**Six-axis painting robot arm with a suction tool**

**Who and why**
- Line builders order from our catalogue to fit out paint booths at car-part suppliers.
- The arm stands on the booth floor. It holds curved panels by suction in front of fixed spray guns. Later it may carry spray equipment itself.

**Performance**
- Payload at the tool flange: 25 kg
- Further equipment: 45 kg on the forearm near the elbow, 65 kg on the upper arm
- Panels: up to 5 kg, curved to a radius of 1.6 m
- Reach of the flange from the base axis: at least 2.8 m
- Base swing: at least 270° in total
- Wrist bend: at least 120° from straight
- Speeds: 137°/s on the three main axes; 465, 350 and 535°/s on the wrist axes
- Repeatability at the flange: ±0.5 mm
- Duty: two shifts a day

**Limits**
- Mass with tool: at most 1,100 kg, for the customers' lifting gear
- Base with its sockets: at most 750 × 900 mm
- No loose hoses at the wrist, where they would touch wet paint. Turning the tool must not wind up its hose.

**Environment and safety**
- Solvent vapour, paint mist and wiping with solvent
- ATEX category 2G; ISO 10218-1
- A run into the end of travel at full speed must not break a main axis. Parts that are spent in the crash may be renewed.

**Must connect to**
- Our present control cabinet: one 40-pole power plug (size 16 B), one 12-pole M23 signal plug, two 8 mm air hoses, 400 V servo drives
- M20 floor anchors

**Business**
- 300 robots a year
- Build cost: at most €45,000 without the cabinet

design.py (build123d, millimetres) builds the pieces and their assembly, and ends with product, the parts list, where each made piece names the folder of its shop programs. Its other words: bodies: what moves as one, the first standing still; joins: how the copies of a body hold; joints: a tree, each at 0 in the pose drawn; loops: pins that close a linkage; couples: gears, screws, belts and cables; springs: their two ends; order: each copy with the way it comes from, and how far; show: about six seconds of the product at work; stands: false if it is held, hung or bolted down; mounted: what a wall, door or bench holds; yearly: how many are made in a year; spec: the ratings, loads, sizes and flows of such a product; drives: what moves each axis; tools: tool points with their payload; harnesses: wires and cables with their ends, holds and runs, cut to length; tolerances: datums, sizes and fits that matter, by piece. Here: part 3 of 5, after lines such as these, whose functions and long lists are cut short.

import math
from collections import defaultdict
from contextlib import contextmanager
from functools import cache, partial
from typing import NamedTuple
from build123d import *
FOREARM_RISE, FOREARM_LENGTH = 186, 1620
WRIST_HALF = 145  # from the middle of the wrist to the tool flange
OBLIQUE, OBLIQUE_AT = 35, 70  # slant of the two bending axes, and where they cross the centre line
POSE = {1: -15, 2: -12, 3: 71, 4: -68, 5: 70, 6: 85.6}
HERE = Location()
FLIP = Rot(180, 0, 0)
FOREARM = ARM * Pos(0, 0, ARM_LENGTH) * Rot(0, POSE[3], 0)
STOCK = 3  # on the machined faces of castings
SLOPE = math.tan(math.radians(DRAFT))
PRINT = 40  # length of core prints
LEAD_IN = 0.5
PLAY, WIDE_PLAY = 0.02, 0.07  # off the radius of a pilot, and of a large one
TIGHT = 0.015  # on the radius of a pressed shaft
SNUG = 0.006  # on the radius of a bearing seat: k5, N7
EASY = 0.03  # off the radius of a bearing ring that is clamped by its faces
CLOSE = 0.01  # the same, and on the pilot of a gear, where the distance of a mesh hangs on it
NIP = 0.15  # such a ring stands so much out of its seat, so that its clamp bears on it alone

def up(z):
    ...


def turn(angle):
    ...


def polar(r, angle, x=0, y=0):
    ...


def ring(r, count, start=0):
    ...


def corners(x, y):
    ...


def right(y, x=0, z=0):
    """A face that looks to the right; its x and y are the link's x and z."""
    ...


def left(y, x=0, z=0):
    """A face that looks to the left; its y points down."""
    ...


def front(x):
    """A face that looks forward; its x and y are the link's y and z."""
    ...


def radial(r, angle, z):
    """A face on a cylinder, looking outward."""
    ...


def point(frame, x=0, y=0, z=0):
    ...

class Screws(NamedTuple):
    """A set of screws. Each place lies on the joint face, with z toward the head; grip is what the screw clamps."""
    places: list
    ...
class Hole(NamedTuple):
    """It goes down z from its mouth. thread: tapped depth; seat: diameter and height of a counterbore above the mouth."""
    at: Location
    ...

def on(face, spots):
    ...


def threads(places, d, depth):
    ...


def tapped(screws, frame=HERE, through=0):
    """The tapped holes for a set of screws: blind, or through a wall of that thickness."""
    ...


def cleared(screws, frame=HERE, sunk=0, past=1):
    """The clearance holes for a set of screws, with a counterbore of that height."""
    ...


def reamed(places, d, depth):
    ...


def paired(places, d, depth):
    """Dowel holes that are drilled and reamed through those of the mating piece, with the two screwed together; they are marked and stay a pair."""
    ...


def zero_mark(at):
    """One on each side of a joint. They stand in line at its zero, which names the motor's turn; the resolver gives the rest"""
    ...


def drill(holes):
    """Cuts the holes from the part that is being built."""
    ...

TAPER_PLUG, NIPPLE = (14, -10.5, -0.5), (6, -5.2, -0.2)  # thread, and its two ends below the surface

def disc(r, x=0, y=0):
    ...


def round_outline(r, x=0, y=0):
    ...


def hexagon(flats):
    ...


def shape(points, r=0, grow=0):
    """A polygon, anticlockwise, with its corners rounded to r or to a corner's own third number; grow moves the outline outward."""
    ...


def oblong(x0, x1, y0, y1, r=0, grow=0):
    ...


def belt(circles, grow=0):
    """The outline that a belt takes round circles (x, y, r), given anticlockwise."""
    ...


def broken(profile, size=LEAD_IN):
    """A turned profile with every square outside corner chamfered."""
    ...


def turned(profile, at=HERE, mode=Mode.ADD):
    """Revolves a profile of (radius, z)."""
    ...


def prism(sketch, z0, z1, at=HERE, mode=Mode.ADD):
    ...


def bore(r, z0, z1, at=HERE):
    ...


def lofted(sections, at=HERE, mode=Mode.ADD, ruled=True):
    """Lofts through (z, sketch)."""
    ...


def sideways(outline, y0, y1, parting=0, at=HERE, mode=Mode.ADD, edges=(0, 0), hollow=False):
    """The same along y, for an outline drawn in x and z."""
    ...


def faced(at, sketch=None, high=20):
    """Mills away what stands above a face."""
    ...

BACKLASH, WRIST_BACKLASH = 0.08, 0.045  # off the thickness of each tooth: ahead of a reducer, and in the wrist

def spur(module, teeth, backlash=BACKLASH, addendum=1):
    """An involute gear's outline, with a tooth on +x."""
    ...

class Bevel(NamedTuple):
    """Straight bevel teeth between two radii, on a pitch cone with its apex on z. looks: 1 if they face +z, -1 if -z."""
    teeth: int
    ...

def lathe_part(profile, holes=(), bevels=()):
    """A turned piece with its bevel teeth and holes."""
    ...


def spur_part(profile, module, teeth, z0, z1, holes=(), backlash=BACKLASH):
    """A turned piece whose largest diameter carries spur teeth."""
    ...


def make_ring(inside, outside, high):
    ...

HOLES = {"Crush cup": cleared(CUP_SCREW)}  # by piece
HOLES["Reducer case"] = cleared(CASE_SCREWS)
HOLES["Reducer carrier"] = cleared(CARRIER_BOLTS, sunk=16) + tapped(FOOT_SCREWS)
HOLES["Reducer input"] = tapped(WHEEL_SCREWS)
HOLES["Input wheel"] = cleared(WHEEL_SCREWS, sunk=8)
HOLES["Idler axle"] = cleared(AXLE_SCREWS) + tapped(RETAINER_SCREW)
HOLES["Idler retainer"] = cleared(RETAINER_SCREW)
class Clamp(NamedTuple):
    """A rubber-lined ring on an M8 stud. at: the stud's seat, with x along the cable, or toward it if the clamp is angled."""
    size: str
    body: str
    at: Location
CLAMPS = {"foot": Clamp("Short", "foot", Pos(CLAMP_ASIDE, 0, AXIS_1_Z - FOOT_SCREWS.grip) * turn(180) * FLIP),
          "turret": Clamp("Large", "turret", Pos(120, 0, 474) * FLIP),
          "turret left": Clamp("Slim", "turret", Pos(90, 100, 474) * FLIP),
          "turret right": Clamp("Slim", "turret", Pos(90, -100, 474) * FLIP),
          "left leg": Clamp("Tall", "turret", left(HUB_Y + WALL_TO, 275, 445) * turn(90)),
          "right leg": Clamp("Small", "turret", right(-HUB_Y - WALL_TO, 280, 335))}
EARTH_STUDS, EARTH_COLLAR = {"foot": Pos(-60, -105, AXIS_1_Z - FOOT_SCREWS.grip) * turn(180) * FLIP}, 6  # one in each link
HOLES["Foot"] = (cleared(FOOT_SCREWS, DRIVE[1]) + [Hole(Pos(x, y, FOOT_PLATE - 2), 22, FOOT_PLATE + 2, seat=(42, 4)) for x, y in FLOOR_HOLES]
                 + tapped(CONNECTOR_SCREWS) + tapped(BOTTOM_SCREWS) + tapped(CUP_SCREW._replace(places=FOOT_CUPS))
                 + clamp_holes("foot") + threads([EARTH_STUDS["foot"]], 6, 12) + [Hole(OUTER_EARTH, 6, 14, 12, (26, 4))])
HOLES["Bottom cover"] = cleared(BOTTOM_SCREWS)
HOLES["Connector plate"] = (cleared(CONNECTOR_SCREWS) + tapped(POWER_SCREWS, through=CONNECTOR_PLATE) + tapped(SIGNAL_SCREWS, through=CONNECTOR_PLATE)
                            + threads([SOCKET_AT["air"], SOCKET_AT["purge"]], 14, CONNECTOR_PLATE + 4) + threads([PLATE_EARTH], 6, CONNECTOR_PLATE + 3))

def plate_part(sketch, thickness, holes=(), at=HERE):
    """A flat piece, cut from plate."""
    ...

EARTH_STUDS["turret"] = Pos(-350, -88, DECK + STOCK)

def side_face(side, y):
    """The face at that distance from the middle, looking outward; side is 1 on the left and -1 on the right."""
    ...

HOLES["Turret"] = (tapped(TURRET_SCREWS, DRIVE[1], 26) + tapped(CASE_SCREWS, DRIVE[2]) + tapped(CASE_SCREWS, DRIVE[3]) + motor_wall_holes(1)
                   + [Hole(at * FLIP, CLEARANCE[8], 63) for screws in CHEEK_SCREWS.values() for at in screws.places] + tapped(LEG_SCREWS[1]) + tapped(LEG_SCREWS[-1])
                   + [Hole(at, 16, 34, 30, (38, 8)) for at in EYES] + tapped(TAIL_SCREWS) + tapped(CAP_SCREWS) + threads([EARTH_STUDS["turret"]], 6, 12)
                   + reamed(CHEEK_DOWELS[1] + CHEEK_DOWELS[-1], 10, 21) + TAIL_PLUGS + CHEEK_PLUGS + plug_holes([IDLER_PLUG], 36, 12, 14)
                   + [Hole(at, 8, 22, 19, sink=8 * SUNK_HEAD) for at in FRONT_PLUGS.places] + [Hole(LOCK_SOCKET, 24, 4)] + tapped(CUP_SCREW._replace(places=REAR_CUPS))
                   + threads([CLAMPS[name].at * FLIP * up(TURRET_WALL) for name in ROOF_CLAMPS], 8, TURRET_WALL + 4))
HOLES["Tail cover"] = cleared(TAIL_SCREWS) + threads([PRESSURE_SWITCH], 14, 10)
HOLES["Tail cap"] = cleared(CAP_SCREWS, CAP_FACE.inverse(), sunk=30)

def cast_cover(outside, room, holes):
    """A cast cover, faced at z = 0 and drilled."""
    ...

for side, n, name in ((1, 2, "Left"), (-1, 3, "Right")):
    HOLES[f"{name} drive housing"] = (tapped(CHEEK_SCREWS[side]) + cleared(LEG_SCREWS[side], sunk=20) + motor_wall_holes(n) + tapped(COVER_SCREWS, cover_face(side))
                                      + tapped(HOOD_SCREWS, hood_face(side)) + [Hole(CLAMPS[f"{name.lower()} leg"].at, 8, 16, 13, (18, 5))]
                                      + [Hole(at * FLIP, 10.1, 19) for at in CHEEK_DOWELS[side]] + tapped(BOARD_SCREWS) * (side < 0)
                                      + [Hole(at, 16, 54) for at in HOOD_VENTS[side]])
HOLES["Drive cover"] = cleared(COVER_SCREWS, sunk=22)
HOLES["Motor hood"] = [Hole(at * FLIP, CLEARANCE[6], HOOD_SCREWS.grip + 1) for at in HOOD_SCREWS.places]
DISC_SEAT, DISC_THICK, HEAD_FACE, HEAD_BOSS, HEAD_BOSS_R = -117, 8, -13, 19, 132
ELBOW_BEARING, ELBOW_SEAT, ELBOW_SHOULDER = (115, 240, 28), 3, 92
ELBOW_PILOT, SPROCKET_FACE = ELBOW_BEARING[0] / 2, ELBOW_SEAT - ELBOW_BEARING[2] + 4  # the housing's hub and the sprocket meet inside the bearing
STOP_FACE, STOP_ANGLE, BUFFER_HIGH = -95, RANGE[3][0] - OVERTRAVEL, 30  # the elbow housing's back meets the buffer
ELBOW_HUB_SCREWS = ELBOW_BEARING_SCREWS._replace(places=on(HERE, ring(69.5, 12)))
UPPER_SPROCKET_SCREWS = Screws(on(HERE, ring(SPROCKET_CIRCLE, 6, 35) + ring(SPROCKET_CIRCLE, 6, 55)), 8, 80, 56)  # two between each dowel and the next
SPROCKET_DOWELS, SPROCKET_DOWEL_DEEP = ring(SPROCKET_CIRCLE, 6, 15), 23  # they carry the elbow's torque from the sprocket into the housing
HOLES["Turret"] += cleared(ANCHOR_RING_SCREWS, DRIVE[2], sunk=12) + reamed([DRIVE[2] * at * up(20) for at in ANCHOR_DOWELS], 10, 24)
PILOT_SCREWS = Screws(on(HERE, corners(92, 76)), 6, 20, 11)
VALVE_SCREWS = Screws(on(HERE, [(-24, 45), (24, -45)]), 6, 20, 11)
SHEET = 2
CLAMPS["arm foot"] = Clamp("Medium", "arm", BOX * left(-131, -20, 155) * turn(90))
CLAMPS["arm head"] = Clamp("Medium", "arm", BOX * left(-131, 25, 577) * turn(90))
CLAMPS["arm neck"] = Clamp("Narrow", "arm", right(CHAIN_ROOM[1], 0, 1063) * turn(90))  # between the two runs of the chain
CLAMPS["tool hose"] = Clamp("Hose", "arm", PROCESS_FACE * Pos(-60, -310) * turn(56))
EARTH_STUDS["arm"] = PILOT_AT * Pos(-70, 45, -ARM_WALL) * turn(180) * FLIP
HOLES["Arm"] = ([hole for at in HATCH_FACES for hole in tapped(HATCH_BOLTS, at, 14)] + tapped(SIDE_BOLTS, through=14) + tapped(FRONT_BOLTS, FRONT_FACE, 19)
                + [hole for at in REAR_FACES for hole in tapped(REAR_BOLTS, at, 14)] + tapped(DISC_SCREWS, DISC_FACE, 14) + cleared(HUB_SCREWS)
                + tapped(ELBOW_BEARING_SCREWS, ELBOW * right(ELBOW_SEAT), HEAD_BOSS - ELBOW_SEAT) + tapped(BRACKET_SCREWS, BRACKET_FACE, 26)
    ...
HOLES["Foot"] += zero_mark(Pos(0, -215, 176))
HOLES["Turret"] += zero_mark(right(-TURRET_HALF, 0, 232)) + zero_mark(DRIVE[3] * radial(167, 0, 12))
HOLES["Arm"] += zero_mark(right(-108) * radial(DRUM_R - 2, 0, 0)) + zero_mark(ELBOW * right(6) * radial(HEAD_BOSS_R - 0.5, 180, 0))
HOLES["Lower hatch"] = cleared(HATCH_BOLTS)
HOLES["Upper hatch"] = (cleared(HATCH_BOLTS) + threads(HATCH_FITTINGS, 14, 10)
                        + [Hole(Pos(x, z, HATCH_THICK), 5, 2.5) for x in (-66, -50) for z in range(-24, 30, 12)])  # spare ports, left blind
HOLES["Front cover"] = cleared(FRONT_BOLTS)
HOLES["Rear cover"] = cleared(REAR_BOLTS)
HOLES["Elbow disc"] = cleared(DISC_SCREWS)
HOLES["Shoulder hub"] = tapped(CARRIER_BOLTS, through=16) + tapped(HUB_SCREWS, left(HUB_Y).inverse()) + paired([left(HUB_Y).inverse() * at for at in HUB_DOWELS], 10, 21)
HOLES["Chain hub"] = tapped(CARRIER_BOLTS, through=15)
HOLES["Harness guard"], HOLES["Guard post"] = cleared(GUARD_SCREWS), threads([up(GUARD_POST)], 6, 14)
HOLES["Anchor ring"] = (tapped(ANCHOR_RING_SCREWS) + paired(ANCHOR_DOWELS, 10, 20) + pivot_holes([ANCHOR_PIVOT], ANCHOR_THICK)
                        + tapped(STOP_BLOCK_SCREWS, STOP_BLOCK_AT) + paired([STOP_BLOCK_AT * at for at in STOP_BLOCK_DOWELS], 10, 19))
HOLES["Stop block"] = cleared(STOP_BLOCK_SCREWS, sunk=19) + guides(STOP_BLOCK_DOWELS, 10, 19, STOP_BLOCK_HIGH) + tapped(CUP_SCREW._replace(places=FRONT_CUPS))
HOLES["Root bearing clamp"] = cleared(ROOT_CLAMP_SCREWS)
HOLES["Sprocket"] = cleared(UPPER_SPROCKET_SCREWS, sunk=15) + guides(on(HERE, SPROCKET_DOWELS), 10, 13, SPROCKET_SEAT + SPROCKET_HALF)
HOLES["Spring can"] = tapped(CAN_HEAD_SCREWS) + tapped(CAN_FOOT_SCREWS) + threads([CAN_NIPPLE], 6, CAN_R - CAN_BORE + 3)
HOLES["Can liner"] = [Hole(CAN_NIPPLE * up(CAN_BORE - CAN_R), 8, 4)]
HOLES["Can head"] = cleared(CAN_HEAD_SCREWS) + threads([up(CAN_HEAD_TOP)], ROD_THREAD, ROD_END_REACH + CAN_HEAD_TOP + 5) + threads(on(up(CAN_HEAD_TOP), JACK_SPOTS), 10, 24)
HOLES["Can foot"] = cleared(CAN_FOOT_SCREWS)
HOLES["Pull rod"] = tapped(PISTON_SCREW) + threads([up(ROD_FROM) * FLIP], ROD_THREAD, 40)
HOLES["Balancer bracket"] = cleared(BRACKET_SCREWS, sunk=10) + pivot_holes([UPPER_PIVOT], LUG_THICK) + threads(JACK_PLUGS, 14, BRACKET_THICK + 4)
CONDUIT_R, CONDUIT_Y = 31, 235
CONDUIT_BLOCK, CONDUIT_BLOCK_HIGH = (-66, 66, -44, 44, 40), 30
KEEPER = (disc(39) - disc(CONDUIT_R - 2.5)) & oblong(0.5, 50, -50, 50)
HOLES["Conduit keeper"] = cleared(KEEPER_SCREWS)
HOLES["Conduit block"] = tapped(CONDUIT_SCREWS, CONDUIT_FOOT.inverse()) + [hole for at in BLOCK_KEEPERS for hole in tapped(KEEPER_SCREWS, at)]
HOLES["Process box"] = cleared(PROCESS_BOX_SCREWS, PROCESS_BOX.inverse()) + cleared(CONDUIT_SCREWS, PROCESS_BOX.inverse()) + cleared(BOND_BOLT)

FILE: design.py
def make_conduit_block():
    with BuildPart() as block:
        prism(oblong(*CONDUIT_BLOCK), 0, CONDUIT_BLOCK_HIGH)
        bore(CONDUIT_R, 0, CONDUIT_BLOCK_HIGH)
        drill(HOLES["Conduit block"])
    return block.part


def make_conduit_keeper():
    return plate_part(KEEPER.face(), SHEET, HOLES["Conduit keeper"])


PILOT_HIGH = 82
REGULATORS = [Pos(x, 22, PILOT_HIGH) for x in (22, -62)]  # for an atomiser's air; their outlets are plugged while the pads are fitted
PILOT_PORTS = [Pos(x, 90, 50) * Rot(-90, 0, 0) for x in (80, 40, -10, 15, -40)]
REGULATOR_SCREWS = Screws(on(HERE, corners(28, 30)[::2]), 5, 65, 56)
HOLES["Pilot valve box"] = cleared(PILOT_SCREWS, sunk=80) + threads(PILOT_PORTS, 14, 10) + [hole for at in REGULATORS for hole in tapped(REGULATOR_SCREWS, at)]
REGULATOR_PORT, VALVE_PORT = (0, 58, 36), (0, 78, 55)
VALVE_PILOTS = [Pos(0, y, 30) * turn(180) * front(54) for y in (10, -30)]  # their air switches the ejector and the blow-off


def make_pilot_valve_box():
    with BuildPart() as box:
        prism(oblong(-108, 108, -90, 90, 10), 0, 62)
        prism(oblong(-111, 111, -93, 93, 12), 62, PILOT_HIGH)
        fillet(box.faces().sort_by(Axis.Z)[-1].edges(), 5)
        drill(HOLES["Pilot valve box"])
    return box.part


def make_regulator():
    with BuildPart() as regulator:
        prism(oblong(-36, 36, -38, 38, 10), 0, REGULATOR_SCREWS.grip)
        turned([(0, 10), (33, 10), (33, 60), (22, 70), (9, 72), (9, 80), (0, 80)])
        drill(cleared(REGULATOR_SCREWS))
        prism(hexagon(17), -REGULATOR_PORT[1], REGULATOR_PORT[1], left(0, 0, REGULATOR_PORT[2]))
    return regulator.part


def make_valve_block():
    with BuildPart() as block:
        prism(oblong(-38, 38, -58, 58, 4), 0, 74)
        for x, y in corners(17, 20):
            turned(broken([(0, 74), (14, 74), (14, 92), (6, 92), (6, 102), (0, 102)], 1.5), Pos(x, y))
        turned(broken([(0, -122), (24, -122), (24, -80), (8, -80), (8, VALVE_PORT[1]), (0, VALVE_PORT[1])], 2), left(0, 0, VALVE_PORT[2]))  # flow meter and inlet
        for at in VALVE_PILOTS:
            prism(hexagon(12), -17, 0, at)
        drill(cleared(VALVE_SCREWS, sunk=70))
    return block.part


# ---------------------------------------------------------------- Wrist
# Its origin is the middle of the straight wrist: z runs to the tool, x to the side where the two slanted joints meet.
# Gears, sleeves and bearings of the wrist
# The bevel gears are case-hardened and lapped in pairs, and a shim behind each sets its mesh to 0.03 of play: 3 minutes of arc at axis 5, and 8 at axis 6.
# A second shim, at the other side of that gear's bearings, makes up 1 with the first, so that every stack closes at the same length.
# The spur gears have 0.09 of backlash, which lets their centres close by 0.12; fits, dowels and hardening take 0.1 of that at worst.
WRIST_ON_FOREARM = Plane((FOREARM_LENGTH - WRIST_HALF, 0, FOREARM_RISE), (0, 0, 1), (1, 0, 0)).location
SLANT = up(-OBLIQUE_AT) * Rot(0, -OBLIQUE, 0)  # the first slanted joint; the second is FLIP * SLANT
WRIST = FOREARM * WRIST_ON_FOREARM
FIRST = WRIST * turn(POSE[4])
MIDDLE = FIRST * SLANT * turn(POSE[5]) * SLANT.inverse()
THIRD = MIDDLE * FLIP * SLANT * turn(POSE[5]) * SLANT.inverse()  # its z points back, away from the tool
FLANGE = THIRD * turn(-POSE[6])

MAIN_BEARING, SLIM_BEARING, FLANGE_BEARING = (160, 176, 8), (120, 136, 8), (80, 96, 8)
SLEEVE_BEARING, CORE_BEARING = (80, 100, 10), (50, 65, 7)
NEEDLE_BEARING, NEEDLE_SEAT, NEEDLE_JOURNAL = (20, 26, 20), 12.985, 9.995  # HK2020: a seat R6 in light alloy, a journal h6
SHIM, SHIMS = 0.5, {50: 55, 80: 86, 120: 126, 170: 175.8}  # thickness as drawn; outside by bore
SNAP_RING = (117.6, 127, 2)
JOINT_R, JOINT_FROM, JOINT_TO = 98, -10, 14  # the band round each slanted joint
SKIRT_AT = 15.2  # where the middle member begins
SEAL_R, SEAL_AT, SEAL_HIGH = 94, 12, 3.8  # the rebate of a lip seal, and that seal's free height
MAIN_AT, TRANSFER_AT = 7, 12  # bearings, along the slanted axis
SPIGOT_END = MAIN_AT - SHIM
FIRST_BACK, FIRST_BEARING_AT, FIRST_END = -143, -156, -163
THIRD_FRONT, THIRD_BEARING_AT = -138, -128
SLEEVE_5_END, SLEEVE_6_END, OUTPUT_END = -177, -191, -131
SLEEVE_5_BEARINGS, SLEEVE_6_BEARINGS = (-128, FIRST_END), (-119, SLEEVE_5_END)
WRIST_BORE = 19
BASE_R, BASE_DROP, BASE_PILOT = 100, -13, 92
BASE_FRONT, BASE_SEAT, BASE_BACK = -144, -154, -170
BASE_BLANK = broken([(0, BASE_BACK), (BASE_PILOT - WIDE_PLAY, BASE_BACK), (BASE_PILOT - WIDE_PLAY, BASE_SEAT), (BASE_R - 2, BASE_SEAT), (BASE_R - 2, BASE_FRONT), (0, BASE_FRONT)])
BASE_BORES = [(81, FIRST_BEARING_AT + 8 - NIP, BASE_FRONT), (68 + CLOSE, FIRST_BEARING_AT, BASE_FRONT), (65, BASE_BACK, BASE_FRONT), (70, BASE_BACK, -160)]
PINION_POCKET = 18.5
CARRIER_FRONT, CARRIER_BACK, CARRIER_FLANGE, CARRIER_FLOOR, CARRIER_CUP = -203, -266, 8, 4, 66
THRUST_WASHER, END_FLOAT = (20.1, 30, 1.5), 0.1

MITRE = 90 - OBLIQUE
MITRE_APEX = OBLIQUE_AT / math.cos(math.radians(OBLIQUE))
SLEEVE_5_TEETH = Bevel(45, MITRE, 50.5, 59.7, -OBLIQUE_AT)
SLEEVE_6_TEETH = Bevel(36, MITRE, 38, 49.5, -OBLIQUE_AT)
CROWN_5_TEETH = Bevel(55, 90, 61, 71.4, 0, -1, 0.5)
CROWN_6_TEETH = Bevel(44, 90, 47, 59.5, 0, -1, 0.5)
TRANSFER_TEETH = Bevel(48, MITRE, 55, 64, MITRE_APEX, 1, 0.25)
JOINT_TEETH = Bevel(72, MITRE, 85, 92, MITRE_APEX, 1, 0.25)

WRIST_MODULE, WRIST_PINION, WRIST_FACE = 1.5, 20, 12
RING_TEETH = {4: 88, 5: 80, 6: 80}
RING_BACK = {4: FIRST_END - 10, 5: SLEEVE_5_END - 10, 6: SLEEVE_6_END - 10}
SHAFT_ANGLE = {4: 180, 5: 123, 6: 237}
SHAFT_SPOT = {n: polar(WRIST_MODULE * (RING_TEETH[n] + WRIST_PINION) / 2, SHAFT_ANGLE[n]) for n in RING_TEETH}
NEEDLE_FRONT = {4: RING_BACK[4] - 3, 5: CARRIER_FRONT - 1, 6: CARRIER_FRONT - 1}
CARRIER_POCKETS = [((0, 0), 69, RING_BACK[4] - 1.5), ((0, 0), 63, CARRIER_FRONT), *[(SHAFT_SPOT[n], 17.5, NEEDLE_FRONT[n]) for n in RING_TEETH]]  # middle, radius, floor
SPLINE, SPLINE_LONG = (0.8, 22), 28  # module and teeth at both ends of a drive tube
SPLINE_TIGHT, SPLINE_EASY = -0.03, 0.02  # off a tooth's thickness: pressed at the pinion, on flanks and tips, and sliding at the gearhead
COUPLING_AT = CARRIER_BACK - THRUST_WASHER[2] - END_FLOAT
UNION_FACE = up(-WRIST_HALF - 3) * FLIP  # the rotary union sits in the tool flange's bore
UNION_PORTS, UNION_OUTLET, UNION_INLET, PAD_TUBE = ring(9, 3), 20, -48, 5

JOINT_SCREWS = Screws([radial(88, 22.5 + 45 * k, -4.5) * Rot(0, -20, 0) for k in range(8)], 4, 16, 10, "Countersunk screw")  # slanted, they draw the ring onto its bearing
CROWN_SCREWS = Screws(on(up(MAIN_AT) * FLIP, ring(76.5, 10, 18)), 4, 12, 3.6, "Countersunk screw")
RING_SCREWS = {4: Screws(on(up(FIRST_END) * FLIP, ring(53.5, 12)), 3, 14, 6.5),
               5: Screws(on(up(SLEEVE_5_END) * FLIP, ring(36.25, 10)), 3, 12, 6.5),
               6: Screws(on(up(SLEEVE_6_END) * FLIP, ring(22, 10)), 3, 12, 6.5)}
RING_DOWELS = {4: on(up(FIRST_END) * FLIP, ring(53.5, 6, 15)), 5: on(up(SLEEVE_5_END) * FLIP, ring(36.25, 5, 18)), 6: on(up(SLEEVE_6_END) * FLIP, ring(22, 5, 18))}
BASE_CLAMP_SCREWS = Screws(on(up(FIRST_BEARING_AT + 8), ring(74.5, 8, 22.5)), 4, 12, 4, "Countersunk screw")
THIRD_CLAMP_SCREWS = Screws(on(up(THIRD_BEARING_AT) * FLIP, ring(53.5, 6, 30)), 4, 12, 5, "Countersunk screw")
OUTPUT_SCREWS = Screws(on(up(OUTPUT_END) * FLIP, ring(30, 6, 30)), 5, 16, 8)
OUTPUT_DOWELS = on(up(OUTPUT_END) * FLIP, ring(34, 3))
UNION_SCREWS = Screws(on(HERE, ring(24, 3, 60)), 3, 12, 4)
TOOL_SCREWS = Screws(on(up(-WRIST_HALF) * FLIP, ring(50, 6, 30)), 6, 20, 12)
TOOL_DOWEL = up(-WRIST_HALF) * FLIP * Pos(50, 0)
CARRIER_FACE, CARRIER_SPOTS = up(BASE_BACK) * FLIP, [polar(82, 180 + side * 30) for side in (-1, 1)]
CARRIER_SCREWS = Screws(on(CARRIER_FACE, CARRIER_SPOTS), 8, 110, BASE_BACK - CARRIER_BACK)
CARRIER_RIM_SCREWS = Screws(on(CARRIER_FACE, [polar(r, side * a) for r, a in ((76, 56), (79, 88)) for side in (-1, 1)]), 5, 20, CARRIER_FLANGE, "Countersunk screw")
CARRIER_DOWELS = on(CARRIER_FACE, [polar(77, side * 76) for side in (-1, 1)])  # they are reamed through both pieces, while a mandrel centres the carrier in the base's bearing seat
# The tool hose lies in a corrugated sheath. A still tube takes it through the sleeves, and a grommet keeps it off the teeth of the transfer rings.
HOSE_LINER_FACE, HOSE_LINER_NOSE, HOSE_LINER_R, SHEATH_R = CARRIER_FRONT - CARRIER_FLOOR, -100, 15, 7.5
HOSE_LINER_SCREWS = Screws(on(up(HOSE_LINER_FACE) * FLIP, ring(19, 3)), 3, 8, 4)
HOSE_LINER_BACK = HOSE_LINER_FACE - HOSE_LINER_SCREWS.grip
HOSE_LINER = broken([(SHEATH_R, HOSE_LINER_BACK + 6), (SHEATH_R + 2, HOSE_LINER_BACK), (23, HOSE_LINER_BACK), (23, HOSE_LINER_FACE), (HOSE_LINER_R - WIDE_PLAY, HOSE_LINER_FACE),
                     (HOSE_LINER_R - WIDE_PLAY, HOSE_LINER_NOSE), (SHEATH_R + 3, HOSE_LINER_NOSE), (SHEATH_R + 1, HOSE_LINER_NOSE - 4), (SHEATH_R, HOSE_LINER_NOSE - 12)])
HOSE_WEB, HOSE_WINDOW, HOSE_WINDOW_R = 6, Pos(-30, 0), 26
# Each room of gears has a nipple over its teeth. The spur gears' case has two, of which one is taken out to let the old grease go.
BASE_NIPPLE_ANGLES = (115, -115)
NIPPLES = {"Wrist base": [(Pos(BASE_DROP, 0) * radial(BASE_R - 2, a, BASE_SEAT + 5), 19) for a in BASE_NIPPLE_ANGLES],  # mouth, depth
           "First member": [(radial(84.6, 0, -108), 25)],
           "Third member": [(radial(74.7, 0, -104) * Rot(0, 8, 0), 16)],
           "Middle member": [(SLANT * radial(JOINT_R, 60, 42), 34), (SLANT * radial(JOINT_R, 100, 25), 9)]}
BASE_SCREWS = Screws([Pos(BASE_DROP, 0) * radial(BASE_PILOT, a, -162) for a in (40, 90, 135, 225, 270, 320)], 5, 20, 10, "Countersunk screw")

MAIN_SEAT, CLAMP_PILOT, TRANSFER_JOURNAL = MAIN_BEARING[1] / 2 + PLAY, SLIM_BEARING[1] / 2 - PLAY, SLIM_BEARING[0] / 2 + TIGHT
JOINT_RING = broken([(MAIN_SEAT, JOINT_FROM + NIP), (JOINT_R, JOINT_FROM + NIP), (JOINT_R, SEAL_AT), (SEAL_R, SEAL_AT), (SEAL_R, JOINT_TO), (92, JOINT_TO), JOINT_TEETH.tip(92),
                     JOINT_TEETH.tip(85), (85, MAIN_AT + 8 + SHIM), (MAIN_SEAT, MAIN_AT + 8 + SHIM)])
CLAMP_FACE = MAIN_AT - CROWN_SCREWS.grip
CLAMP_BODY = [(83, CLAMP_FACE), (83, MAIN_AT), (CLAMP_PILOT, MAIN_AT), (CLAMP_PILOT, TRANSFER_AT), (65, TRANSFER_AT)]
CLAMP_RING = broken([*CLAMP_BODY, (65, CLAMP_FACE)])
CROWN_RING = broken([*CLAMP_BODY, (65, 9), (CROWN_5_TEETH.inner, 7), *CROWN_5_TEETH.crest(), (CROWN_5_TEETH.outer, CLAMP_FACE)])
SNAP_AT = TRANSFER_AT - SHIM - SNAP_RING[2]
SNAP_GROOVE = [(TRANSFER_JOURNAL, SNAP_AT), (SNAP_RING[0] / 2, SNAP_AT), (SNAP_RING[0] / 2, SNAP_AT + SNAP_RING[2] + 0.1), (TRANSFER_JOURNAL, SNAP_AT + SNAP_RING[2] + 0.1)]
TRANSFER_RING = [*CROWN_6_TEETH.crest(), (CROWN_6_TEETH.outer, 6.5), (TRANSFER_JOURNAL, 7), *SNAP_GROOVE, (TRANSFER_JOURNAL, TRANSFER_AT + 8 + SHIM), (63, TRANSFER_AT + 8 + SHIM),
                 (63, 30), (TRANSFER_TEETH.outer, 32), *TRANSFER_TEETH.crest()[::-1], (TRANSFER_TEETH.inner, 39), (52, 35), (52, 14), (CROWN_6_TEETH.inner, 8)]
SLEEVE_SEAT, CORE_SEAT = SLEEVE_BEARING[1] / 2 - SNUG, CORE_BEARING[1] / 2 - SNUG
SLEEVE_JOURNAL, CORE_JOURNAL, OUTPUT_JOURNAL = SLEEVE_BEARING[0] / 2 + SNUG, CORE_BEARING[0] / 2 + SNUG, FLANGE_BEARING[0] / 2 - PLAY

SLEEVE_5 = broken([(CORE_SEAT, SLEEVE_5_END), (SLEEVE_JOURNAL, SLEEVE_5_END), (SLEEVE_JOURNAL, SHIM - 118), (43, SHIM - 118), (43, -117), (57, -117), (SLEEVE_5_TEETH.outer, -114),
                   *SLEEVE_5_TEETH.crest()[::-1], (SLEEVE_5_TEETH.inner, -112), (CORE_SEAT, -112), (CORE_SEAT, -119), (30, -119), (30, SLEEVE_5_END + 7), (CORE_SEAT, SLEEVE_5_END + 7)])
GEAR_CREST = SLEEVE_6_TEETH.tip(SLEEVE_6_TEETH.inner + 0.6)
GEAR_HEAD = [(44.5, -111), (SLEEVE_6_TEETH.outer, -104), SLEEVE_6_TEETH.tip(SLEEVE_6_TEETH.outer), GEAR_CREST, (SLEEVE_6_TEETH.inner, GEAR_CREST[1]), (SLEEVE_6_TEETH.inner, -103),
             (WRIST_BORE + 3, -103), (WRIST_BORE, -108)]
SLEEVE_6 = broken([(WRIST_BORE, SLEEVE_6_END), (CORE_JOURNAL, SLEEVE_6_END), (CORE_JOURNAL, SHIM - 112), (27.5, SHIM - 112), (27.5, -111), *GEAR_HEAD])
OUTPUT_GEAR = broken([(WRIST_BORE, OUTPUT_END), (OUTPUT_JOURNAL, OUTPUT_END), (OUTPUT_JOURNAL, THIRD_BEARING_AT + 8 + SHIM), (43, THIRD_BEARING_AT + 8 + SHIM), (43, -111), *GEAR_HEAD])
TOOL_FLANGE = broken([(WRIST_BORE, -WRIST_HALF - 3), (30 - PLAY, -WRIST_HALF - 3), (30 - PLAY, -WRIST_HALF), (59, -WRIST_HALF), (59, -134), (43, -134),
                      (43, THIRD_BEARING_AT - SHIM), (40 + PLAY, THIRD_BEARING_AT - SHIM), (40 + PLAY, OUTPUT_END - NIP), (WRIST_BORE, OUTPUT_END - NIP)])
THIRD_CLAMP, BASE_CLAMP = disc(59.7) - disc(45), disc(80.7) - disc(65)
RING_HUB = {4: (47, 60, FIRST_BEARING_AT), 5: (30, 40, FIRST_END - SHIM), 6: (WRIST_BORE - 1, 25, SLEEVE_5_END - SHIM)}  # bore, seat, the bearing that it clamps


def ring_gear_blank(n):
    hole, seat, nose = RING_HUB[n]
    back, tip = RING_BACK[n], WRIST_MODULE * (RING_TEETH[n] / 2 + 1)
    floor = back + 10 - NIP * (n == 4)
    hub = broken([(seat + 2.6, back + WRIST_FACE), (seat + 2.6, nose), (seat + CLOSE, nose), (seat + CLOSE, floor), (hole, floor), (hole, back), (tip, back)])
    return [*hub, (tip, back + WRIST_FACE)]


SPLINE_ROOT, SPLINE_TIP = (SPLINE[0] * (SPLINE[1] / 2 + high) for high in (-1.25, 1))
PINION_SPLINE = (COUPLING_AT - SPLINE_LONG, COUPLING_AT - 5)


def pinion_shaft_blank(n, spline=SPLINE_TIP):
    back, tip, shoulder = RING_BACK[n], WRIST_MODULE * (WRIST_PINION / 2 + 1), NEEDLE_FRONT[n] + THRUST_WASHER[2] + END_FLOAT
    end, neck = PINION_SPLINE
    run_out = [(spline, neck), (SPLINE_ROOT - 0.1, neck), (SPLINE_ROOT - 0.1, neck + 3), (SPLINE_TIP, COUPLING_AT)]
    return [(0, end), (spline, end), *run_out, (NEEDLE_JOURNAL, COUPLING_AT + 0.3), (NEEDLE_JOURNAL, shoulder), (12.5, shoulder), (12.5, back), (tip, back),
            (tip, back + WRIST_FACE), (0, back + WRIST_FACE)]


HOLES["Joint ring"] = [Hole(hole.at * up(3.5), hole.d, hole.depth + 4, sink=hole.sink + 7) for hole in cleared(JOINT_SCREWS)] + zero_mark(radial(JOINT_R, 90, 8))
HOLES["Crown ring"] = HOLES["Clamp ring"] = cleared(CROWN_SCREWS)
HOLES["Middle sleeve"] = tapped(RING_SCREWS[5]) + reamed(RING_DOWELS[5], 3, 10)
HOLES["Inner sleeve"] = tapped(RING_SCREWS[6]) + reamed(RING_DOWELS[6], 3, 10)
HOLES["Output gear"] = tapped(OUTPUT_SCREWS) + reamed(OUTPUT_DOWELS, 6, 12)
HOLES["Tool flange"] = (cleared(OUTPUT_SCREWS, sunk=10) + tapped(TOOL_SCREWS, through=11) + [Hole(TOOL_DOWEL, 6, 13, reamed=True)] + tapped(UNION_SCREWS, UNION_FACE)
                        + reamed([at * up(OUTPUT_END + WRIST_HALF) for at in OUTPUT_DOWELS], 6, 16) + zero_mark(radial(59, 0, 3.5 - WRIST_HALF)))
HOLES["Flange bearing clamp"] = cleared(THIRD_CLAMP_SCREWS)
HOLES["Base bearing clamp"] = cleared(BASE_CLAMP_SCREWS)
HOLES["Hose liner"] = cleared(HOSE_LINER_SCREWS)
HOLES["First member"] = tapped(RING_SCREWS[4]) + reamed(RING_DOWELS[4], 3, 10) + tapped(JOINT_SCREWS, SLANT, through=7) + zero_mark(radial(84, 0, FIRST_BACK + 5))
HOLES["Third member"] = tapped(THIRD_CLAMP_SCREWS) + tapped(JOINT_SCREWS, SLANT, through=7) + zero_mark(radial(70.5, 0, THIRD_FRONT + 4))
HOLES["Middle member"] = tapped(CROWN_SCREWS, SLANT) + tapped(CROWN_SCREWS, FLIP * SLANT) + zero_mark(SLANT * radial(JOINT_R, 90, SKIRT_AT + 4))
HOLES["Wrist base"] = (tapped(BASE_CLAMP_SCREWS) + tapped(CARRIER_SCREWS) + tapped(CARRIER_RIM_SCREWS) + tapped(BASE_SCREWS) + zero_mark(radial(BASE_R - 2 + BASE_DROP, 0, BASE_SEAT + 4))
                       + reamed([at * FLIP * up(BASE_BORES[0][1] - BASE_BACK) for at in CARRIER_DOWELS], 6, 24)
                       + [Hole(at, 4, 21) for at in on(CARRIER_FACE, [polar(80, a, BASE_DROP) for a in BASE_NIPPLE_ANGLES])])
HOLES["Pinion carrier"] = (cleared(CARRIER_SCREWS) + cleared(CARRIER_RIM_SCREWS) + paired([at * FLIP for at in CARRIER_DOWELS], 6, CARRIER_FLANGE + 2)
                           + tapped(HOSE_LINER_SCREWS, through=CARRIER_FLOOR)
                           + [Hole(Pos(*SHAFT_SPOT[n], CARRIER_BACK) * FLIP, 22, NEEDLE_FRONT[n] - CARRIER_BACK - 18) for n in RING_TEETH])
for name, nipples in NIPPLES.items():
    HOLES[name] += [Hole(at, NIPPLE[0], depth, 7) for at, depth in nipples]
for n in RING_TEETH:
    HOLES[f"Ring gear {n}"] = cleared(RING_SCREWS[n], sunk=4) + reamed([at * up(10) for at in RING_DOWELS[n]], 3, 12)


def make_joint_ring():
    """Holds a main bearing on the first or third member. The two rings roll on each other, so both joints turn alike."""
    return lathe_part(JOINT_RING, HOLES["Joint ring"], [JOINT_TEETH])


def make_crown_ring():
    """Turns the middle member, and clamps both bearings of the first joint."""
    return lathe_part(CROWN_RING, HOLES["Crown ring"], [CROWN_5_TEETH])


def make_clamp_ring():
    return lathe_part(CLAMP_RING, HOLES["Clamp ring"])


def make_transfer_ring():
    """Two of these carry axis 6 across the slanted joints."""
    return lathe_part(TRANSFER_RING, bevels=[CROWN_6_TEETH, TRANSFER_TEETH])


def make_middle_sleeve():
    return lathe_part(SLEEVE_5, HOLES["Middle sleeve"], [SLEEVE_5_TEETH])


def make_inner_sleeve():
    return lathe_part(SLEEVE_6, HOLES["Inner sleeve"], [SLEEVE_6_TEETH])


def make_output_gear():
    return lathe_part(OUTPUT_GEAR, HOLES["Output gear"], [SLEEVE_6_TEETH])


def make_tool_flange():
    return lathe_part(TOOL_FLANGE, HOLES["Tool flange"])


def make_flange_bearing_clamp():
    return plate_part(THIRD_CLAMP, THIRD_CLAMP_SCREWS.grip, HOLES["Flange bearing clamp"], up(THIRD_BEARING_AT) * FLIP)


def make_base_bearing_clamp():
    return plate_part(BASE_CLAMP, BASE_CLAMP_SCREWS.grip, HOLES["Base bearing clamp"], up(BASE_FRONT) * FLIP)


def make_ring_gear(n):
    return spur_part(ring_gear_blank(n), WRIST_MODULE, RING_TEETH[n], RING_BACK[n], RING_BACK[n] + WRIST_FACE, HOLES[f"Ring gear {n}"], WRIST_BACKLASH)


def make_pinion_shaft(n):
    with BuildPart() as shaft:
        add(spur_part(pinion_shaft_blank(n, SPLINE_ROOT - 1), WRIST_MODULE, WRIST_PINION, RING_BACK[n], RING_BACK[n] + WRIST_FACE, backlash=WRIST_BACKLASH))
        prism(spur(*SPLINE, SPLINE_TIGHT), *PINION_SPLINE)
    return shaft.part


def make_shim(d):
    return make_ring(d + 0.1, SHIMS[d], SHIM)


def make_snap_ring():
    with BuildPart() as snap_ring:
        add(make_ring(*SNAP_RING))
        prism(oblong(0, SNAP_RING[1], -2, 2), 0, SNAP_RING[2], mode=Mode.SUBTRACT)
    return snap_ring.part


MEMBER_ROOM, MEMBER_FLOOR, MEMBER_MOUTH = 61, -119, 79
MEMBER_END = {"first": (FIRST_BACK, 84), "third": (THIRD_FRONT, 70)}  # place and radius of the square end


def member_shell(which):
    """The wedge between a member's square end and its slanted joint."""
    z, r = MEMBER_END[which]
    loft([up(z) * disc(r), SLANT * up(JOINT_FROM) * disc(JOINT_R)], ruled=True)


def member_spigot(floor):
    """It enters the joint ring and clamps the main bearing's outer ring."""
    turned([(0, JOINT_FROM), (88 - PLAY, JOINT_FROM), (88 - PLAY, SPIGOT_END - LEAD_IN), (87.5, SPIGOT_END), (85, SPIGOT_END), (85, 2.5), (MEMBER_MOUTH, 2.5),
            (MEMBER_MOUTH, JOINT_FROM + 1), (0, JOINT_FROM + 1)], SLANT)
    bore(MEMBER_ROOM, floor, 0)


def make_first_member():
    with BuildPart() as member:
        member_shell("first")
        turned([(0, FIRST_END), (59.5, FIRST_END), (60 - CLOSE, FIRST_END + LEAD_IN), (60 - CLOSE, FIRST_BEARING_AT + 8), (63, FIRST_BEARING_AT + 8), (63, FIRST_BACK), (0, FIRST_BACK)])
        member_spigot(MEMBER_FLOOR)
        bore(47, FIRST_END, MEMBER_FLOOR)
        bore(SLEEVE_SEAT, FIRST_END, FIRST_END + 10)
        bore(SLEEVE_SEAT, SLEEVE_5_BEARINGS[0], MEMBER_FLOOR)
        drill(HOLES["First member"])
    return member.part


def make_third_member():
    with BuildPart() as member:
        member_shell("third")
        member_spigot(THIRD_BEARING_AT + 14)
        bore(45, THIRD_FRONT, 0)
        bore(48 + EASY, THIRD_FRONT, THIRD_BEARING_AT + 8)
        bore(60, THIRD_FRONT, THIRD_BEARING_AT + NIP)
        drill(HOLES["Third member"])
    return member.part


GROOVE_IN, GROOVE_OUT, GROOVE_FLOOR = 83, 93.5, 30.5  # in which a joint ring turns
MIDDLE_BARREL = (-15, 88, 101)  # middle and half axes of its oval section


def middle_member_half():
    with BuildPart() as half:
        prism(disc(JOINT_R), SKIRT_AT, 240, SLANT)
        with BuildSketch(Plane.XY.offset(-150)):
            with Locations((MIDDLE_BARREL[0], 0)):
                Ellipse(*MIDDLE_BARREL[1:])
        extrude(amount=150, mode=Mode.INTERSECT)
    return half.part


def make_middle_member():
    with BuildPart() as member:
        add([middle_member_half(), FLIP * middle_member_half()])
        for joint in (SLANT, FLIP * SLANT):
            turned([(0, MAIN_AT + NIP), (79.5, MAIN_AT + NIP), (80 - EASY, MAIN_AT + NIP + LEAD_IN), (80 - EASY, MAIN_AT + 8), (GROOVE_IN + 1, MAIN_AT + 8), (GROOVE_IN + 1, 18), (0, 18)], joint)
        for joint in (SLANT, FLIP * SLANT):
            turned([(GROOVE_IN, 0), (GROOVE_OUT, 0), (GROOVE_OUT, GROOVE_FLOOR), (GROOVE_IN, GROOVE_FLOOR)], joint, Mode.SUBTRACT)
            bore(68 + EASY, 0, TRANSFER_AT + 8, joint)
            bore(65.5, 0, 53, joint)
        add(middle_member_room(), mode=Mode.SUBTRACT)
        drill(HOLES["Middle member"])
    return member.part


def middle_member_room():
    with BuildPart() as room:
        with BuildSketch(Plane.XY.offset(-100)):
            with Locations((-28, 0)):
                Ellipse(66, 86)
        extrude(amount=200)
        for joint in (SLANT, FLIP * SLANT):
            bore(300, -200, GROOVE_FLOOR + 6, joint)
        prism(oblong(-100, 3, -100, 100) - HOSE_WINDOW * disc(HOSE_WINDOW_R), -HOSE_WEB / 2, HOSE_WEB / 2, mode=Mode.SUBTRACT)
    return room.part


def make_wrist_base():
    with BuildPart() as base:
        turned(BASE_BLANK, Pos(BASE_DROP, 0))
        for r, z0, z1 in BASE_BORES:
            bore(r, z0, z1)
        bore(PINION_POCKET, BASE_BACK, BASE_BORES[-1][2], Pos(*SHAFT_SPOT[4]))
        drill(HOLES["Wrist base"])
    return base.part


def carrier_outline(grow=0):
    return belt([(*SHAFT_SPOT[5], 17), (*CARRIER_SPOTS[0], 14), (*SHAFT_SPOT[4], 19), (*CARRIER_SPOTS[1], 14), (*SHAFT_SPOT[6], 17)], grow)


def carrier_cup_outline(grow=0):
    return belt([(0, 0, CARRIER_CUP), (*SHAFT_SPOT[5], 20.5), (*CARRIER_SPOTS[0], 15), (*SHAFT_SPOT[4], 20), (*CARRIER_SPOTS[1], 15), (*SHAFT_SPOT[6], 20.5)], grow)


def make_hose_liner():
    return lathe_part(HOSE_LINER, HOLES["Hose liner"])


def make_grommet():
    r, z = HOSE_WINDOW_R, HOSE_WEB / 2
    half = [(r, z), (r + 4, z), (r + 4, z + 1.5), (r + 2, z + 3), (r - 1, z + 3), (r - 3, z + 1.5), (r - 4, z - 1)]
    return lathe_part([*half, *[(r, -z) for r, z in half[::-1]]])


def make_pinion_carrier():
    """With the wrist base it makes a closed case, packed with grease, round the three spur meshes."""
    with BuildPart() as carrier:
        prism(disc(BASE_PILOT - 1, BASE_DROP), BASE_BACK - CARRIER_FLANGE, BASE_BACK)
        prism(carrier_cup_outline(), HOSE_LINER_FACE, BASE_BACK)
        prism(carrier_outline(), CARRIER_BACK, HOSE_LINER_FACE)
        for spot, r, floor in CARRIER_POCKETS:
            bore(r, floor, BASE_BACK, Pos(*spot))
        bore(HOSE_LINER_R, HOSE_LINER_FACE, CARRIER_FRONT)
        for n, spot in SHAFT_SPOT.items():
            for z in (CARRIER_BACK, NEEDLE_FRONT[n] - NEEDLE_BEARING[2]):
                bore(NEEDLE_SEAT, z, z + NEEDLE_BEARING[2], Pos(*spot))
        drill(HOLES["Pinion carrier"])
    return carrier.part


def make_rotary_union():
    """Its case turns with the tool flange, and has a push-in outlet for each pad."""
    with BuildPart() as union:
        turned(broken([(0, 10), (16, 10), (16, UNION_SCREWS.grip), (29, UNION_SCREWS.grip), (29, 0), (WRIST_BORE - WIDE_PLAY, 0), (WRIST_BORE - WIDE_PLAY, -28), (7.05, -28),
                       (7.05, -24.05), (12.05, -24.05), (12.05, -3.95), (10.5, -3.95), (10.5, 2), (0, 2)], 0.3))
        for spot in UNION_PORTS:
            prism(disc(5, *spot), 10, UNION_OUTLET)
            bore(1.4, 2, UNION_OUTLET, Pos(*spot))
        drill(cleared(UNION_SCREWS))
    return union.part


def make_union_spindle():
    """It runs on two ball bearings in the case. The wire-braided tool hose is screwed to it, and keeps it from turning."""
    with BuildPart() as spindle:
        turned(broken([(0, UNION_INLET), (7, UNION_INLET), (7, -24), (12, -24), (12, -4), (0, -4)]))
        prism(hexagon(17), -37, -30)
        bore(3, UNION_INLET, 0)
    return spindle.part


def make_needle_bearing():
    inside, outside, width = NEEDLE_BEARING
    return lathe_part(broken([(inside / 2 + 0.012, 0), (outside / 2, 0), (outside / 2, width), (inside / 2 + 0.012, width)]))  # F8 over the needles


def make_joint_seal():
    """It is stretched over the joint ring, and its lip presses on the middle member."""
    section = [(-0.4, 0), (3.4, 0), (3.4, 1.8), (1.4, 2), (3.4, SEAL_HIGH - 0.5), (3, SEAL_HIGH), (-0.4, 2)]
    return lathe_part([(SEAL_R + r, SEAL_AT + z) for r, z in section])


# ---------------------------------------------------------------- Elbow housing
HOUSING_SECTION = [(0, 198, 107), (-98, 85, 24), (0, 82.5, 24), (98, 85, 24)]  # circles across the forearm
HOUSING_MOUTH = [(0, 186, 102), (-79, 98, 25), (0, 92, 25), (79, 98, 25)]
HOUSING_WALL, HOUSING_BACK, BAND_FROM, HOUSING_FRONT, BAND = 7, -124, 278, 312, 7
BULKHEAD, ROOT_FLANGE = 10, 15
ROOT_X = HOUSING_FRONT + BULKHEAD
HUB_BORE, HUB_STUB, HUB_END, HUB_CAP, HUB_CAP_R = 38, 82, 160, 5, 52
RECESS_R, RECESS_Y, BOSS_RECESS_R, BOSS_RECESS_Y = 169, HEAD_FACE + 5, HEAD_BOSS_R + 6, HEAD_BOSS + 5  # round the arm's head
NECK_RECESS = (200, 132, -127)  # radius, x, z
# The forearm's moment enters the hub's plate at the housing's floor. A gusset under the floor, and a pad and a rib on it, spread it there
HUB_PLATE_TO, FLOOR_PAD_Y, HUB_RIB_FROM = BOSS_RECESS_Y + 14, (-20, 125), 22
HUB_GUSSET = [(60, -36), (138, 12), (160, 62), (60, 62)]
FLOOR_PAD = [(74, -14), (150, 40), (198, 64), (176, 72), (124, 80)]
HUB_RIB = [(60, 60), (196, 60), (196, 68), (75, 124)]
MOTOR_ROOM = 2  # between the cast floor and the lowest wrist motor
LID = Pos(HOUSING_BACK, 0, 205) * Rot(0, -26, 0)
LID_OPENING = (28, 165, -54, 54, 35)

LID_SCREWS = Screws(on(HERE, [(x, side * y) for x, y in ((42, 78), (146, 64)) for side in (1, -1)]), 5, 16, 7)
HUB_CAP_FACE = left(HUB_END)
HUB_CAP_SCREWS = Screws(on(HERE, ring(45, 4, 45)), 4, 12, HUB_CAP, "Countersunk screw")
ROOT_SCREWS = Screws(on(front(HOUSING_FRONT), [(side * y, z) for y, z in ((20, 299), (111, 165), (109, 76)) for side in (1, -1)]), 8, 40, BULKHEAD + ROOT_FLANGE)
ROOT_DOWELS = on(front(HOUSING_FRONT), [(114, 100), (-114, 100)])  # through the bulkhead, into housing and forearm
BULKHEAD_SCREWS = Screws([at * FLIP for at in on(front(ROOT_X), [(side * y, z) for y, z in ((113, 125), (62, 283)) for side in (1, -1)])], 5, 16, BULKHEAD, "Countersunk screw")
CHEEK_ROWS = [(112, [(0, 0, 70), (135, 95, 26), (110, 185, 24), (-62, 178, 30), (-62, 12, 30)]),  # y, and circles in x and z
              (150, [(0, 0, 66), (70, 72, 20), (40, 145, 20), (-64, 148, 24), (-60, 12, 28)])]
CLAMPS["elbow"] = Clamp("Low", "forearm", right(136, 0, 125) * turn(90))
ELBOW_HUB, HUB_NOSE = (right(y) * turn(POSE[3] % 30) for y in (ELBOW_SEAT, SPROCKET_FACE))
FOLD_FACE = Pos((BAND_FROM + HOUSING_FRONT) / 2, 0, 55) * FLIP  # the buffer under the band meets the arm's front at the end of axis 3
FOLD_STRIP, FOLD_PAD_HALF, FOLD_HIGH, FOLD_SLANT = (-16, 16, -84, 84, 10), 56, 14, 9
FOLD_SCREWS = Screws(on(HERE, ring(71, 2, 90)), 6, 12, 4)
# Blind threads for 45 kg of paint equipment, square to the band's slanted sides
LOAD_THREADS = [at for side in (1, -1) for at in on(side_face(side, 123.2) * Pos(290, -side * 125) * Rot(side * 7.23, 0, 0), [(0, 18), (0, -18)])]

HOLES["Elbow housing"] = (tapped(ROOT_SCREWS) + tapped(LID_SCREWS, LID) + tapped(HUB_CAP_SCREWS, HUB_CAP_FACE) + tapped(UPPER_SPROCKET_SCREWS, HUB_NOSE)
                          + threads([CLAMPS["elbow"].at * FLIP * up(14)], 8, 18) + paired(ROOT_DOWELS, 8, 11) + paired(on(HUB_NOSE, SPROCKET_DOWELS), 10, SPROCKET_DOWEL_DEEP + 2)
                          + [hole._replace(seat=(18, 2)) for hole in threads(LOAD_THREADS, 8, 10)]
                          + tapped(ELBOW_HUB_SCREWS, ELBOW_HUB) + tapped(FOLD_SCREWS, FOLD_FACE) + zero_mark(right(BOSS_RECESS_Y + 7) * radial(91.2, 180, 0)))
HOLES["Elbow cover"] = cleared(LID_SCREWS, sunk=52)
HOLES["Hub cap"] = cleared(HUB_CAP_SCREWS)


def housing_cheek(wall, y0):
    """The swell on the left side, which carries the hub."""
    rows = [(y0, CHEEK_ROWS[0][1], SLOPE * (CHEEK_ROWS[0][0] - y0)), (*CHEEK_ROWS[0], 0), (CHEEK_ROWS[1][0] - wall, CHEEK_ROWS[1][1], 0)]
    with BuildPart() as cheek:
        lofted([(-y, belt(circles, grow - wall)) for y, circles, grow in rows], right(0))
        fillet(cheek.faces().sort_by(Axis.Y)[-1].edges(), 12 - wall)
    return cheek.part


def housing_body(wall, ahead):
    """The housing's outside, or what lies a wall inside it."""
    with BuildPart() as body:
        prism(belt(HOUSING_SECTION, -wall), HOUSING_BACK - 10, ahead, front(0))
        back = [(STOP_FACE, 0), (400, 0), (400, 340), (HOUSING_BACK, 340), (HOUSING_BACK, 198, 15), (STOP_FACE, 170, 15)]
        sideways(lambda grow: shape(back, grow=grow - wall), -140, 140, mode=Mode.INTERSECT)
        prism(oblong(HOUSING_BACK - 6, 500, -128, 128, 75, -wall), 0, 340, mode=Mode.INTERSECT)
    return body.part


@cache
def elbow_housing_outside():
    with BuildPart() as housing:
        add(housing_body(0, BAND_FROM))
        faced(LID * up(STOCK), high=200)
        lofted([(BAND_FROM - 12, belt(HOUSING_SECTION, -1)), (BAND_FROM, belt(HOUSING_SECTION, BAND)), (HOUSING_FRONT + STOCK, belt(HOUSING_SECTION, BAND))], front(0))
        add(housing_cheek(0, 0))
        sideways(partial(shape, HUB_GUSSET, 0), 0, HUB_PLATE_TO)
        for outline, y in ((round_outline(RECESS_R), RECESS_Y), (round_outline(*NECK_RECESS), RECESS_Y), (round_outline(HUB_STUB + 6), ELBOW_SEAT - STOCK)):
            sideways(outline, -150, y, y, mode=Mode.SUBTRACT, hollow=True)  # room for the arm's head
        turned([(0, SPROCKET_FACE - STOCK), (ELBOW_PILOT + 2, SPROCKET_FACE - STOCK), (ELBOW_PILOT + STOCK, ELBOW_SEAT - STOCK), (HUB_STUB, ELBOW_SEAT - STOCK), (HUB_STUB - 1, BOSS_RECESS_Y + 6),
                (65.5, BOSS_RECESS_Y + 20), (58, CHEEK_ROWS[-1][0] - 1), (53, HUB_END + STOCK), (0, HUB_END + STOCK)], left(0))
    return housing.part


@cache
def elbow_housing_room():
    with BuildPart() as room:
        add(housing_body(HOUSING_WALL, BAND_FROM))
        faced(LID * up(-14), high=200)
        for r, x, z, y in ((RECESS_R + 8, 0, 0, RECESS_Y), (NECK_RECESS[0] + HOUSING_WALL, *NECK_RECESS[1:], RECESS_Y), (BOSS_RECESS_R + HOUSING_WALL, 0, 0, BOSS_RECESS_Y)):
            prism(disc(r, x, z), -y - HOUSING_WALL, 150, right(0), Mode.SUBTRACT)
        prism(belt(HOUSING_MOUTH), BAND_FROM - 5, HOUSING_FRONT + STOCK + 1, front(0))
        add(housing_cheek(HOUSING_WALL + 1, HUB_PLATE_TO))
        prism(shape(FLOOR_PAD), -FLOOR_PAD_Y[1], -FLOOR_PAD_Y[0], right(0), Mode.SUBTRACT)
        prism(shape(HUB_RIB), -HUB_PLATE_TO, -HUB_RIB_FROM, right(0), Mode.SUBTRACT)
        for r, z in ((RESOLVER_CAP[0], -WRIST_MOTOR_LENGTH), (WRIST_MOTOR_R, RESOLVER_CAP[1])):
            prism(disc(r + MOTOR_ROOM), z - MOTOR_ROOM, -WRIST_MOTOR_LENGTH / 2, WRIST_MOTORS[4])
        prism(disc(12), -10, 0, CLAMPS["elbow"].at, Mode.SUBTRACT)
        sideways(round_outline(HUB_BORE + 2), ELBOW_SEAT - PRINT, HUB_END + PRINT / 2)
        turned([(0, 13), (HUB_BORE, 13), (HUB_BORE + 16, 18), (HUB_BORE + 20, BOSS_RECESS_Y + 15), (0, BOSS_RECESS_Y + 15)], left(0))  # cores out the hub behind the sprocket's screws
        prism(oblong(*LID_OPENING), -20, STOCK + 1, LID)
    return room.part


def make_elbow_housing():
    with BuildPart() as housing:
        add(elbow_housing_outside())
        add(elbow_housing_room(), mode=Mode.SUBTRACT)
        for at in (front(HOUSING_FRONT), HUB_CAP_FACE):
            faced(at)
        faced(LID, oblong(-30, 260, -130, 130))
        faced(FOLD_FACE, oblong(-30, 30, -130, 130), 5)
        turned([(0, -40), (BOSS_RECESS_R, -40), (BOSS_RECESS_R, BOSS_RECESS_Y), (HUB_STUB - 2, BOSS_RECESS_Y), (HUB_STUB - 2, ELBOW_SEAT),
                (ELBOW_PILOT - PLAY, ELBOW_SEAT), (ELBOW_PILOT - PLAY, SPROCKET_FACE + LEAD_IN), (ELBOW_PILOT - PLAY - LEAD_IN, SPROCKET_FACE), (0, SPROCKET_FACE)], left(0), Mode.SUBTRACT)
        drill(HOLES["Elbow housing"])
    return housing.part


def make_fold_buffer():
    with BuildPart() as buffer:
        prism(oblong(*FOLD_STRIP), 0, FOLD_SCREWS.grip)
        arch = shape([(-FOLD_PAD_HALF, 0), (FOLD_PAD_HALF, 0), (FOLD_PAD_HALF - 16, FOLD_HIGH + 4, 40), (16 - FOLD_PAD_HALF, FOLD_HIGH + 4, 40)])
        prism(arch, *FOLD_STRIP[:2], front(0))
        faced(up(FOLD_HIGH) * Rot(0, -FOLD_SLANT, 0))
        drill(cleared(FOLD_SCREWS))
    return buffer.part


LID_ROWS = [(-STOCK, 0), (13, 2), (28, 7), (42, 17), (53, 32), (59, 52)]  # height, and how far the outline has drawn in


def lid_points(inset):
    """The cover's outline on the housing's slanted face: blunt and rounded at the back, and tapering to a round nose ahead."""
    back, ahead, half = 1 + 0.8 * inset, 226 - 1.9 * inset, 105 - inset
    side = [(0.03, 0.62), (0.11, 0.92), (0.27, 0.98), (0.52, 0.86), (0.76, 0.65), (0.93, 0.36)]
    return [(back + a * (ahead - back), b * half) for a, b in [(0, 0), *[(a, -b) for a, b in side], (1, 0), *side[::-1]]]


def lid_outline(inset):
    points = [Vector(*spot) for spot in lid_points(inset)]
    return Face(Wire([Edge.make_spline(points, periodic=True, parameters=list(range(len(points) + 1)))]))


@cache
def elbow_cover_outside():
    with BuildPart() as cover:
        lofted([(z, lid_outline(inset)) for z, inset in LID_ROWS], ruled=False)
    return cover.part


@cache
def elbow_cover_room():
    with BuildPart() as room:
        lofted([(-PRINT, lid_outline(29)), (-STOCK, lid_outline(27)), (38, lid_outline(30)), (50, lid_outline(48))])
        for at in LID_SCREWS.places:
            bore(10, -STOCK, 60, at)
    return room.part


def make_elbow_cover():
    return cast_cover(elbow_cover_outside(), elbow_cover_room(), HOLES["Elbow cover"])


def make_hub_cap():
    return plate_part(disc(HUB_CAP_R), HUB_CAP, HOLES["Hub cap"])


# ---------------------------------------------------------------- Wrist motors and their tubes
# Each is a motor of frame 70 in one case with a gearhead of size 70, and goes into the bulkhead from behind.
GEARHEAD_R, GEARHEAD_LENGTH, WRIST_MOTOR_R, WRIST_MOTOR_LENGTH, RESOLVER_CAP = 35, 110, 36, 150, (26, -112)
BULKHEAD_Z = HOUSING_FRONT - FOREARM_LENGTH + WRIST_HALF  # in the wrist's frame
WRIST_MOTORS = {n: WRIST_ON_FOREARM * Pos(*SHAFT_SPOT[n], BULKHEAD_Z) * turn(angle) for n, angle in zip(RING_TEETH, (0, 20, -20))}
WRIST_MOTOR_EARS = [polar(43, angle) for angle in (0, 112, -112)]
WRIST_MOTOR_SCREWS = Screws(on(FLIP, WRIST_MOTOR_EARS), 6, 16, 7)
WRIST_SOCKETS = {"power": (31, -11, -138), "resolver": (31, 11, -138)}
TUBE_R, TUBE_WALL, COUPLING_R, COUPLING_LONG = 12, 3, 14.5, SPLINE_LONG + 2
COUPLINGS = [up(COUPLING_AT) * FLIP, up(BULKHEAD_Z + GEARHEAD_LENGTH + 2)]  # z runs from a sleeve's mouth into the tube
TUBE_FRONT, TUBE_BACK = (point(at, z=COUPLING_LONG)[2] for at in COUPLINGS)
SPLINE_SLEEVE = broken([(13, 0), (COUPLING_R, 0), (COUPLING_R, COUPLING_LONG + 8), (TUBE_R + 0.05, COUPLING_LONG + 8), (TUBE_R + 0.05, COUPLING_LONG), (8.1, COUPLING_LONG), (8.1, 5)], 0.3)
PURGE_OUTLET = front(ROOT_X) * Pos(-30, 250)
FLOW_SWITCH, FLOW_SWITCH_LONG, FLOW_PLUG = PURGE_OUTLET * up(-BULKHEAD) * FLIP, 60, (0, 22, 72)
EARTH_STUDS["forearm"] = front(HOUSING_FRONT) * Pos(20, 262) * turn(-90) * FLIP
HOLES["Bulkhead"] = ([hole for at in WRIST_MOTORS.values() for hole in tapped(WRIST_MOTOR_SCREWS, at, BULKHEAD)] + cleared(BULKHEAD_SCREWS)
                     + cleared(ROOT_SCREWS._replace(grip=BULKHEAD)) + reamed([at * up(BULKHEAD) for at in ROOT_DOWELS], 8, BULKHEAD + 2)
                     + threads([FLOW_SWITCH], 14, BULKHEAD + 4) + threads([EARTH_STUDS["forearm"]], 6, BULKHEAD + 3))


def make_wrist_motor():
    with BuildPart() as motor:
        turned(broken([(0, -WRIST_MOTOR_LENGTH), (RESOLVER_CAP[0], -WRIST_MOTOR_LENGTH), RESOLVER_CAP, (WRIST_MOTOR_R, RESOLVER_CAP[1]), (WRIST_MOTOR_R, 0), (GEARHEAD_R - PLAY, 0),
                       (GEARHEAD_R - PLAY, GEARHEAD_LENGTH), (10.1, GEARHEAD_LENGTH), (10.1, 100.1), (22.1, 100.1), (22.1, 69.9), (0, 69.9)]))
        for x, y in WRIST_MOTOR_EARS:
            prism(belt([(0.7 * x, 0.7 * y, 7), (x, y, 6.5)]), -WRIST_MOTOR_SCREWS.grip, 0)
        for x, y, z in WRIST_SOCKETS.values():
            prism(oblong(15, x, y - 9, y + 9), z - 9, z + 9)
        drill(cleared(WRIST_MOTOR_SCREWS))
    return motor.part


def make_wrist_motor_shaft():
    tip = GEARHEAD_LENGTH + SPLINE_LONG + 2
    with BuildPart() as shaft:
        prism(spur(*SPLINE, SPLINE_EASY, 0.9), GEARHEAD_LENGTH, tip)
        turned([(0, 0), (tip + 6.5, 0), (6.5, tip), (0, tip)], mode=Mode.INTERSECT)
        turned(broken([(0, 70), (22, 70), (22, 100), (10, 100), (10, GEARHEAD_LENGTH + 1), (0, GEARHEAD_LENGTH + 1)], 0.2))
    return shaft.part
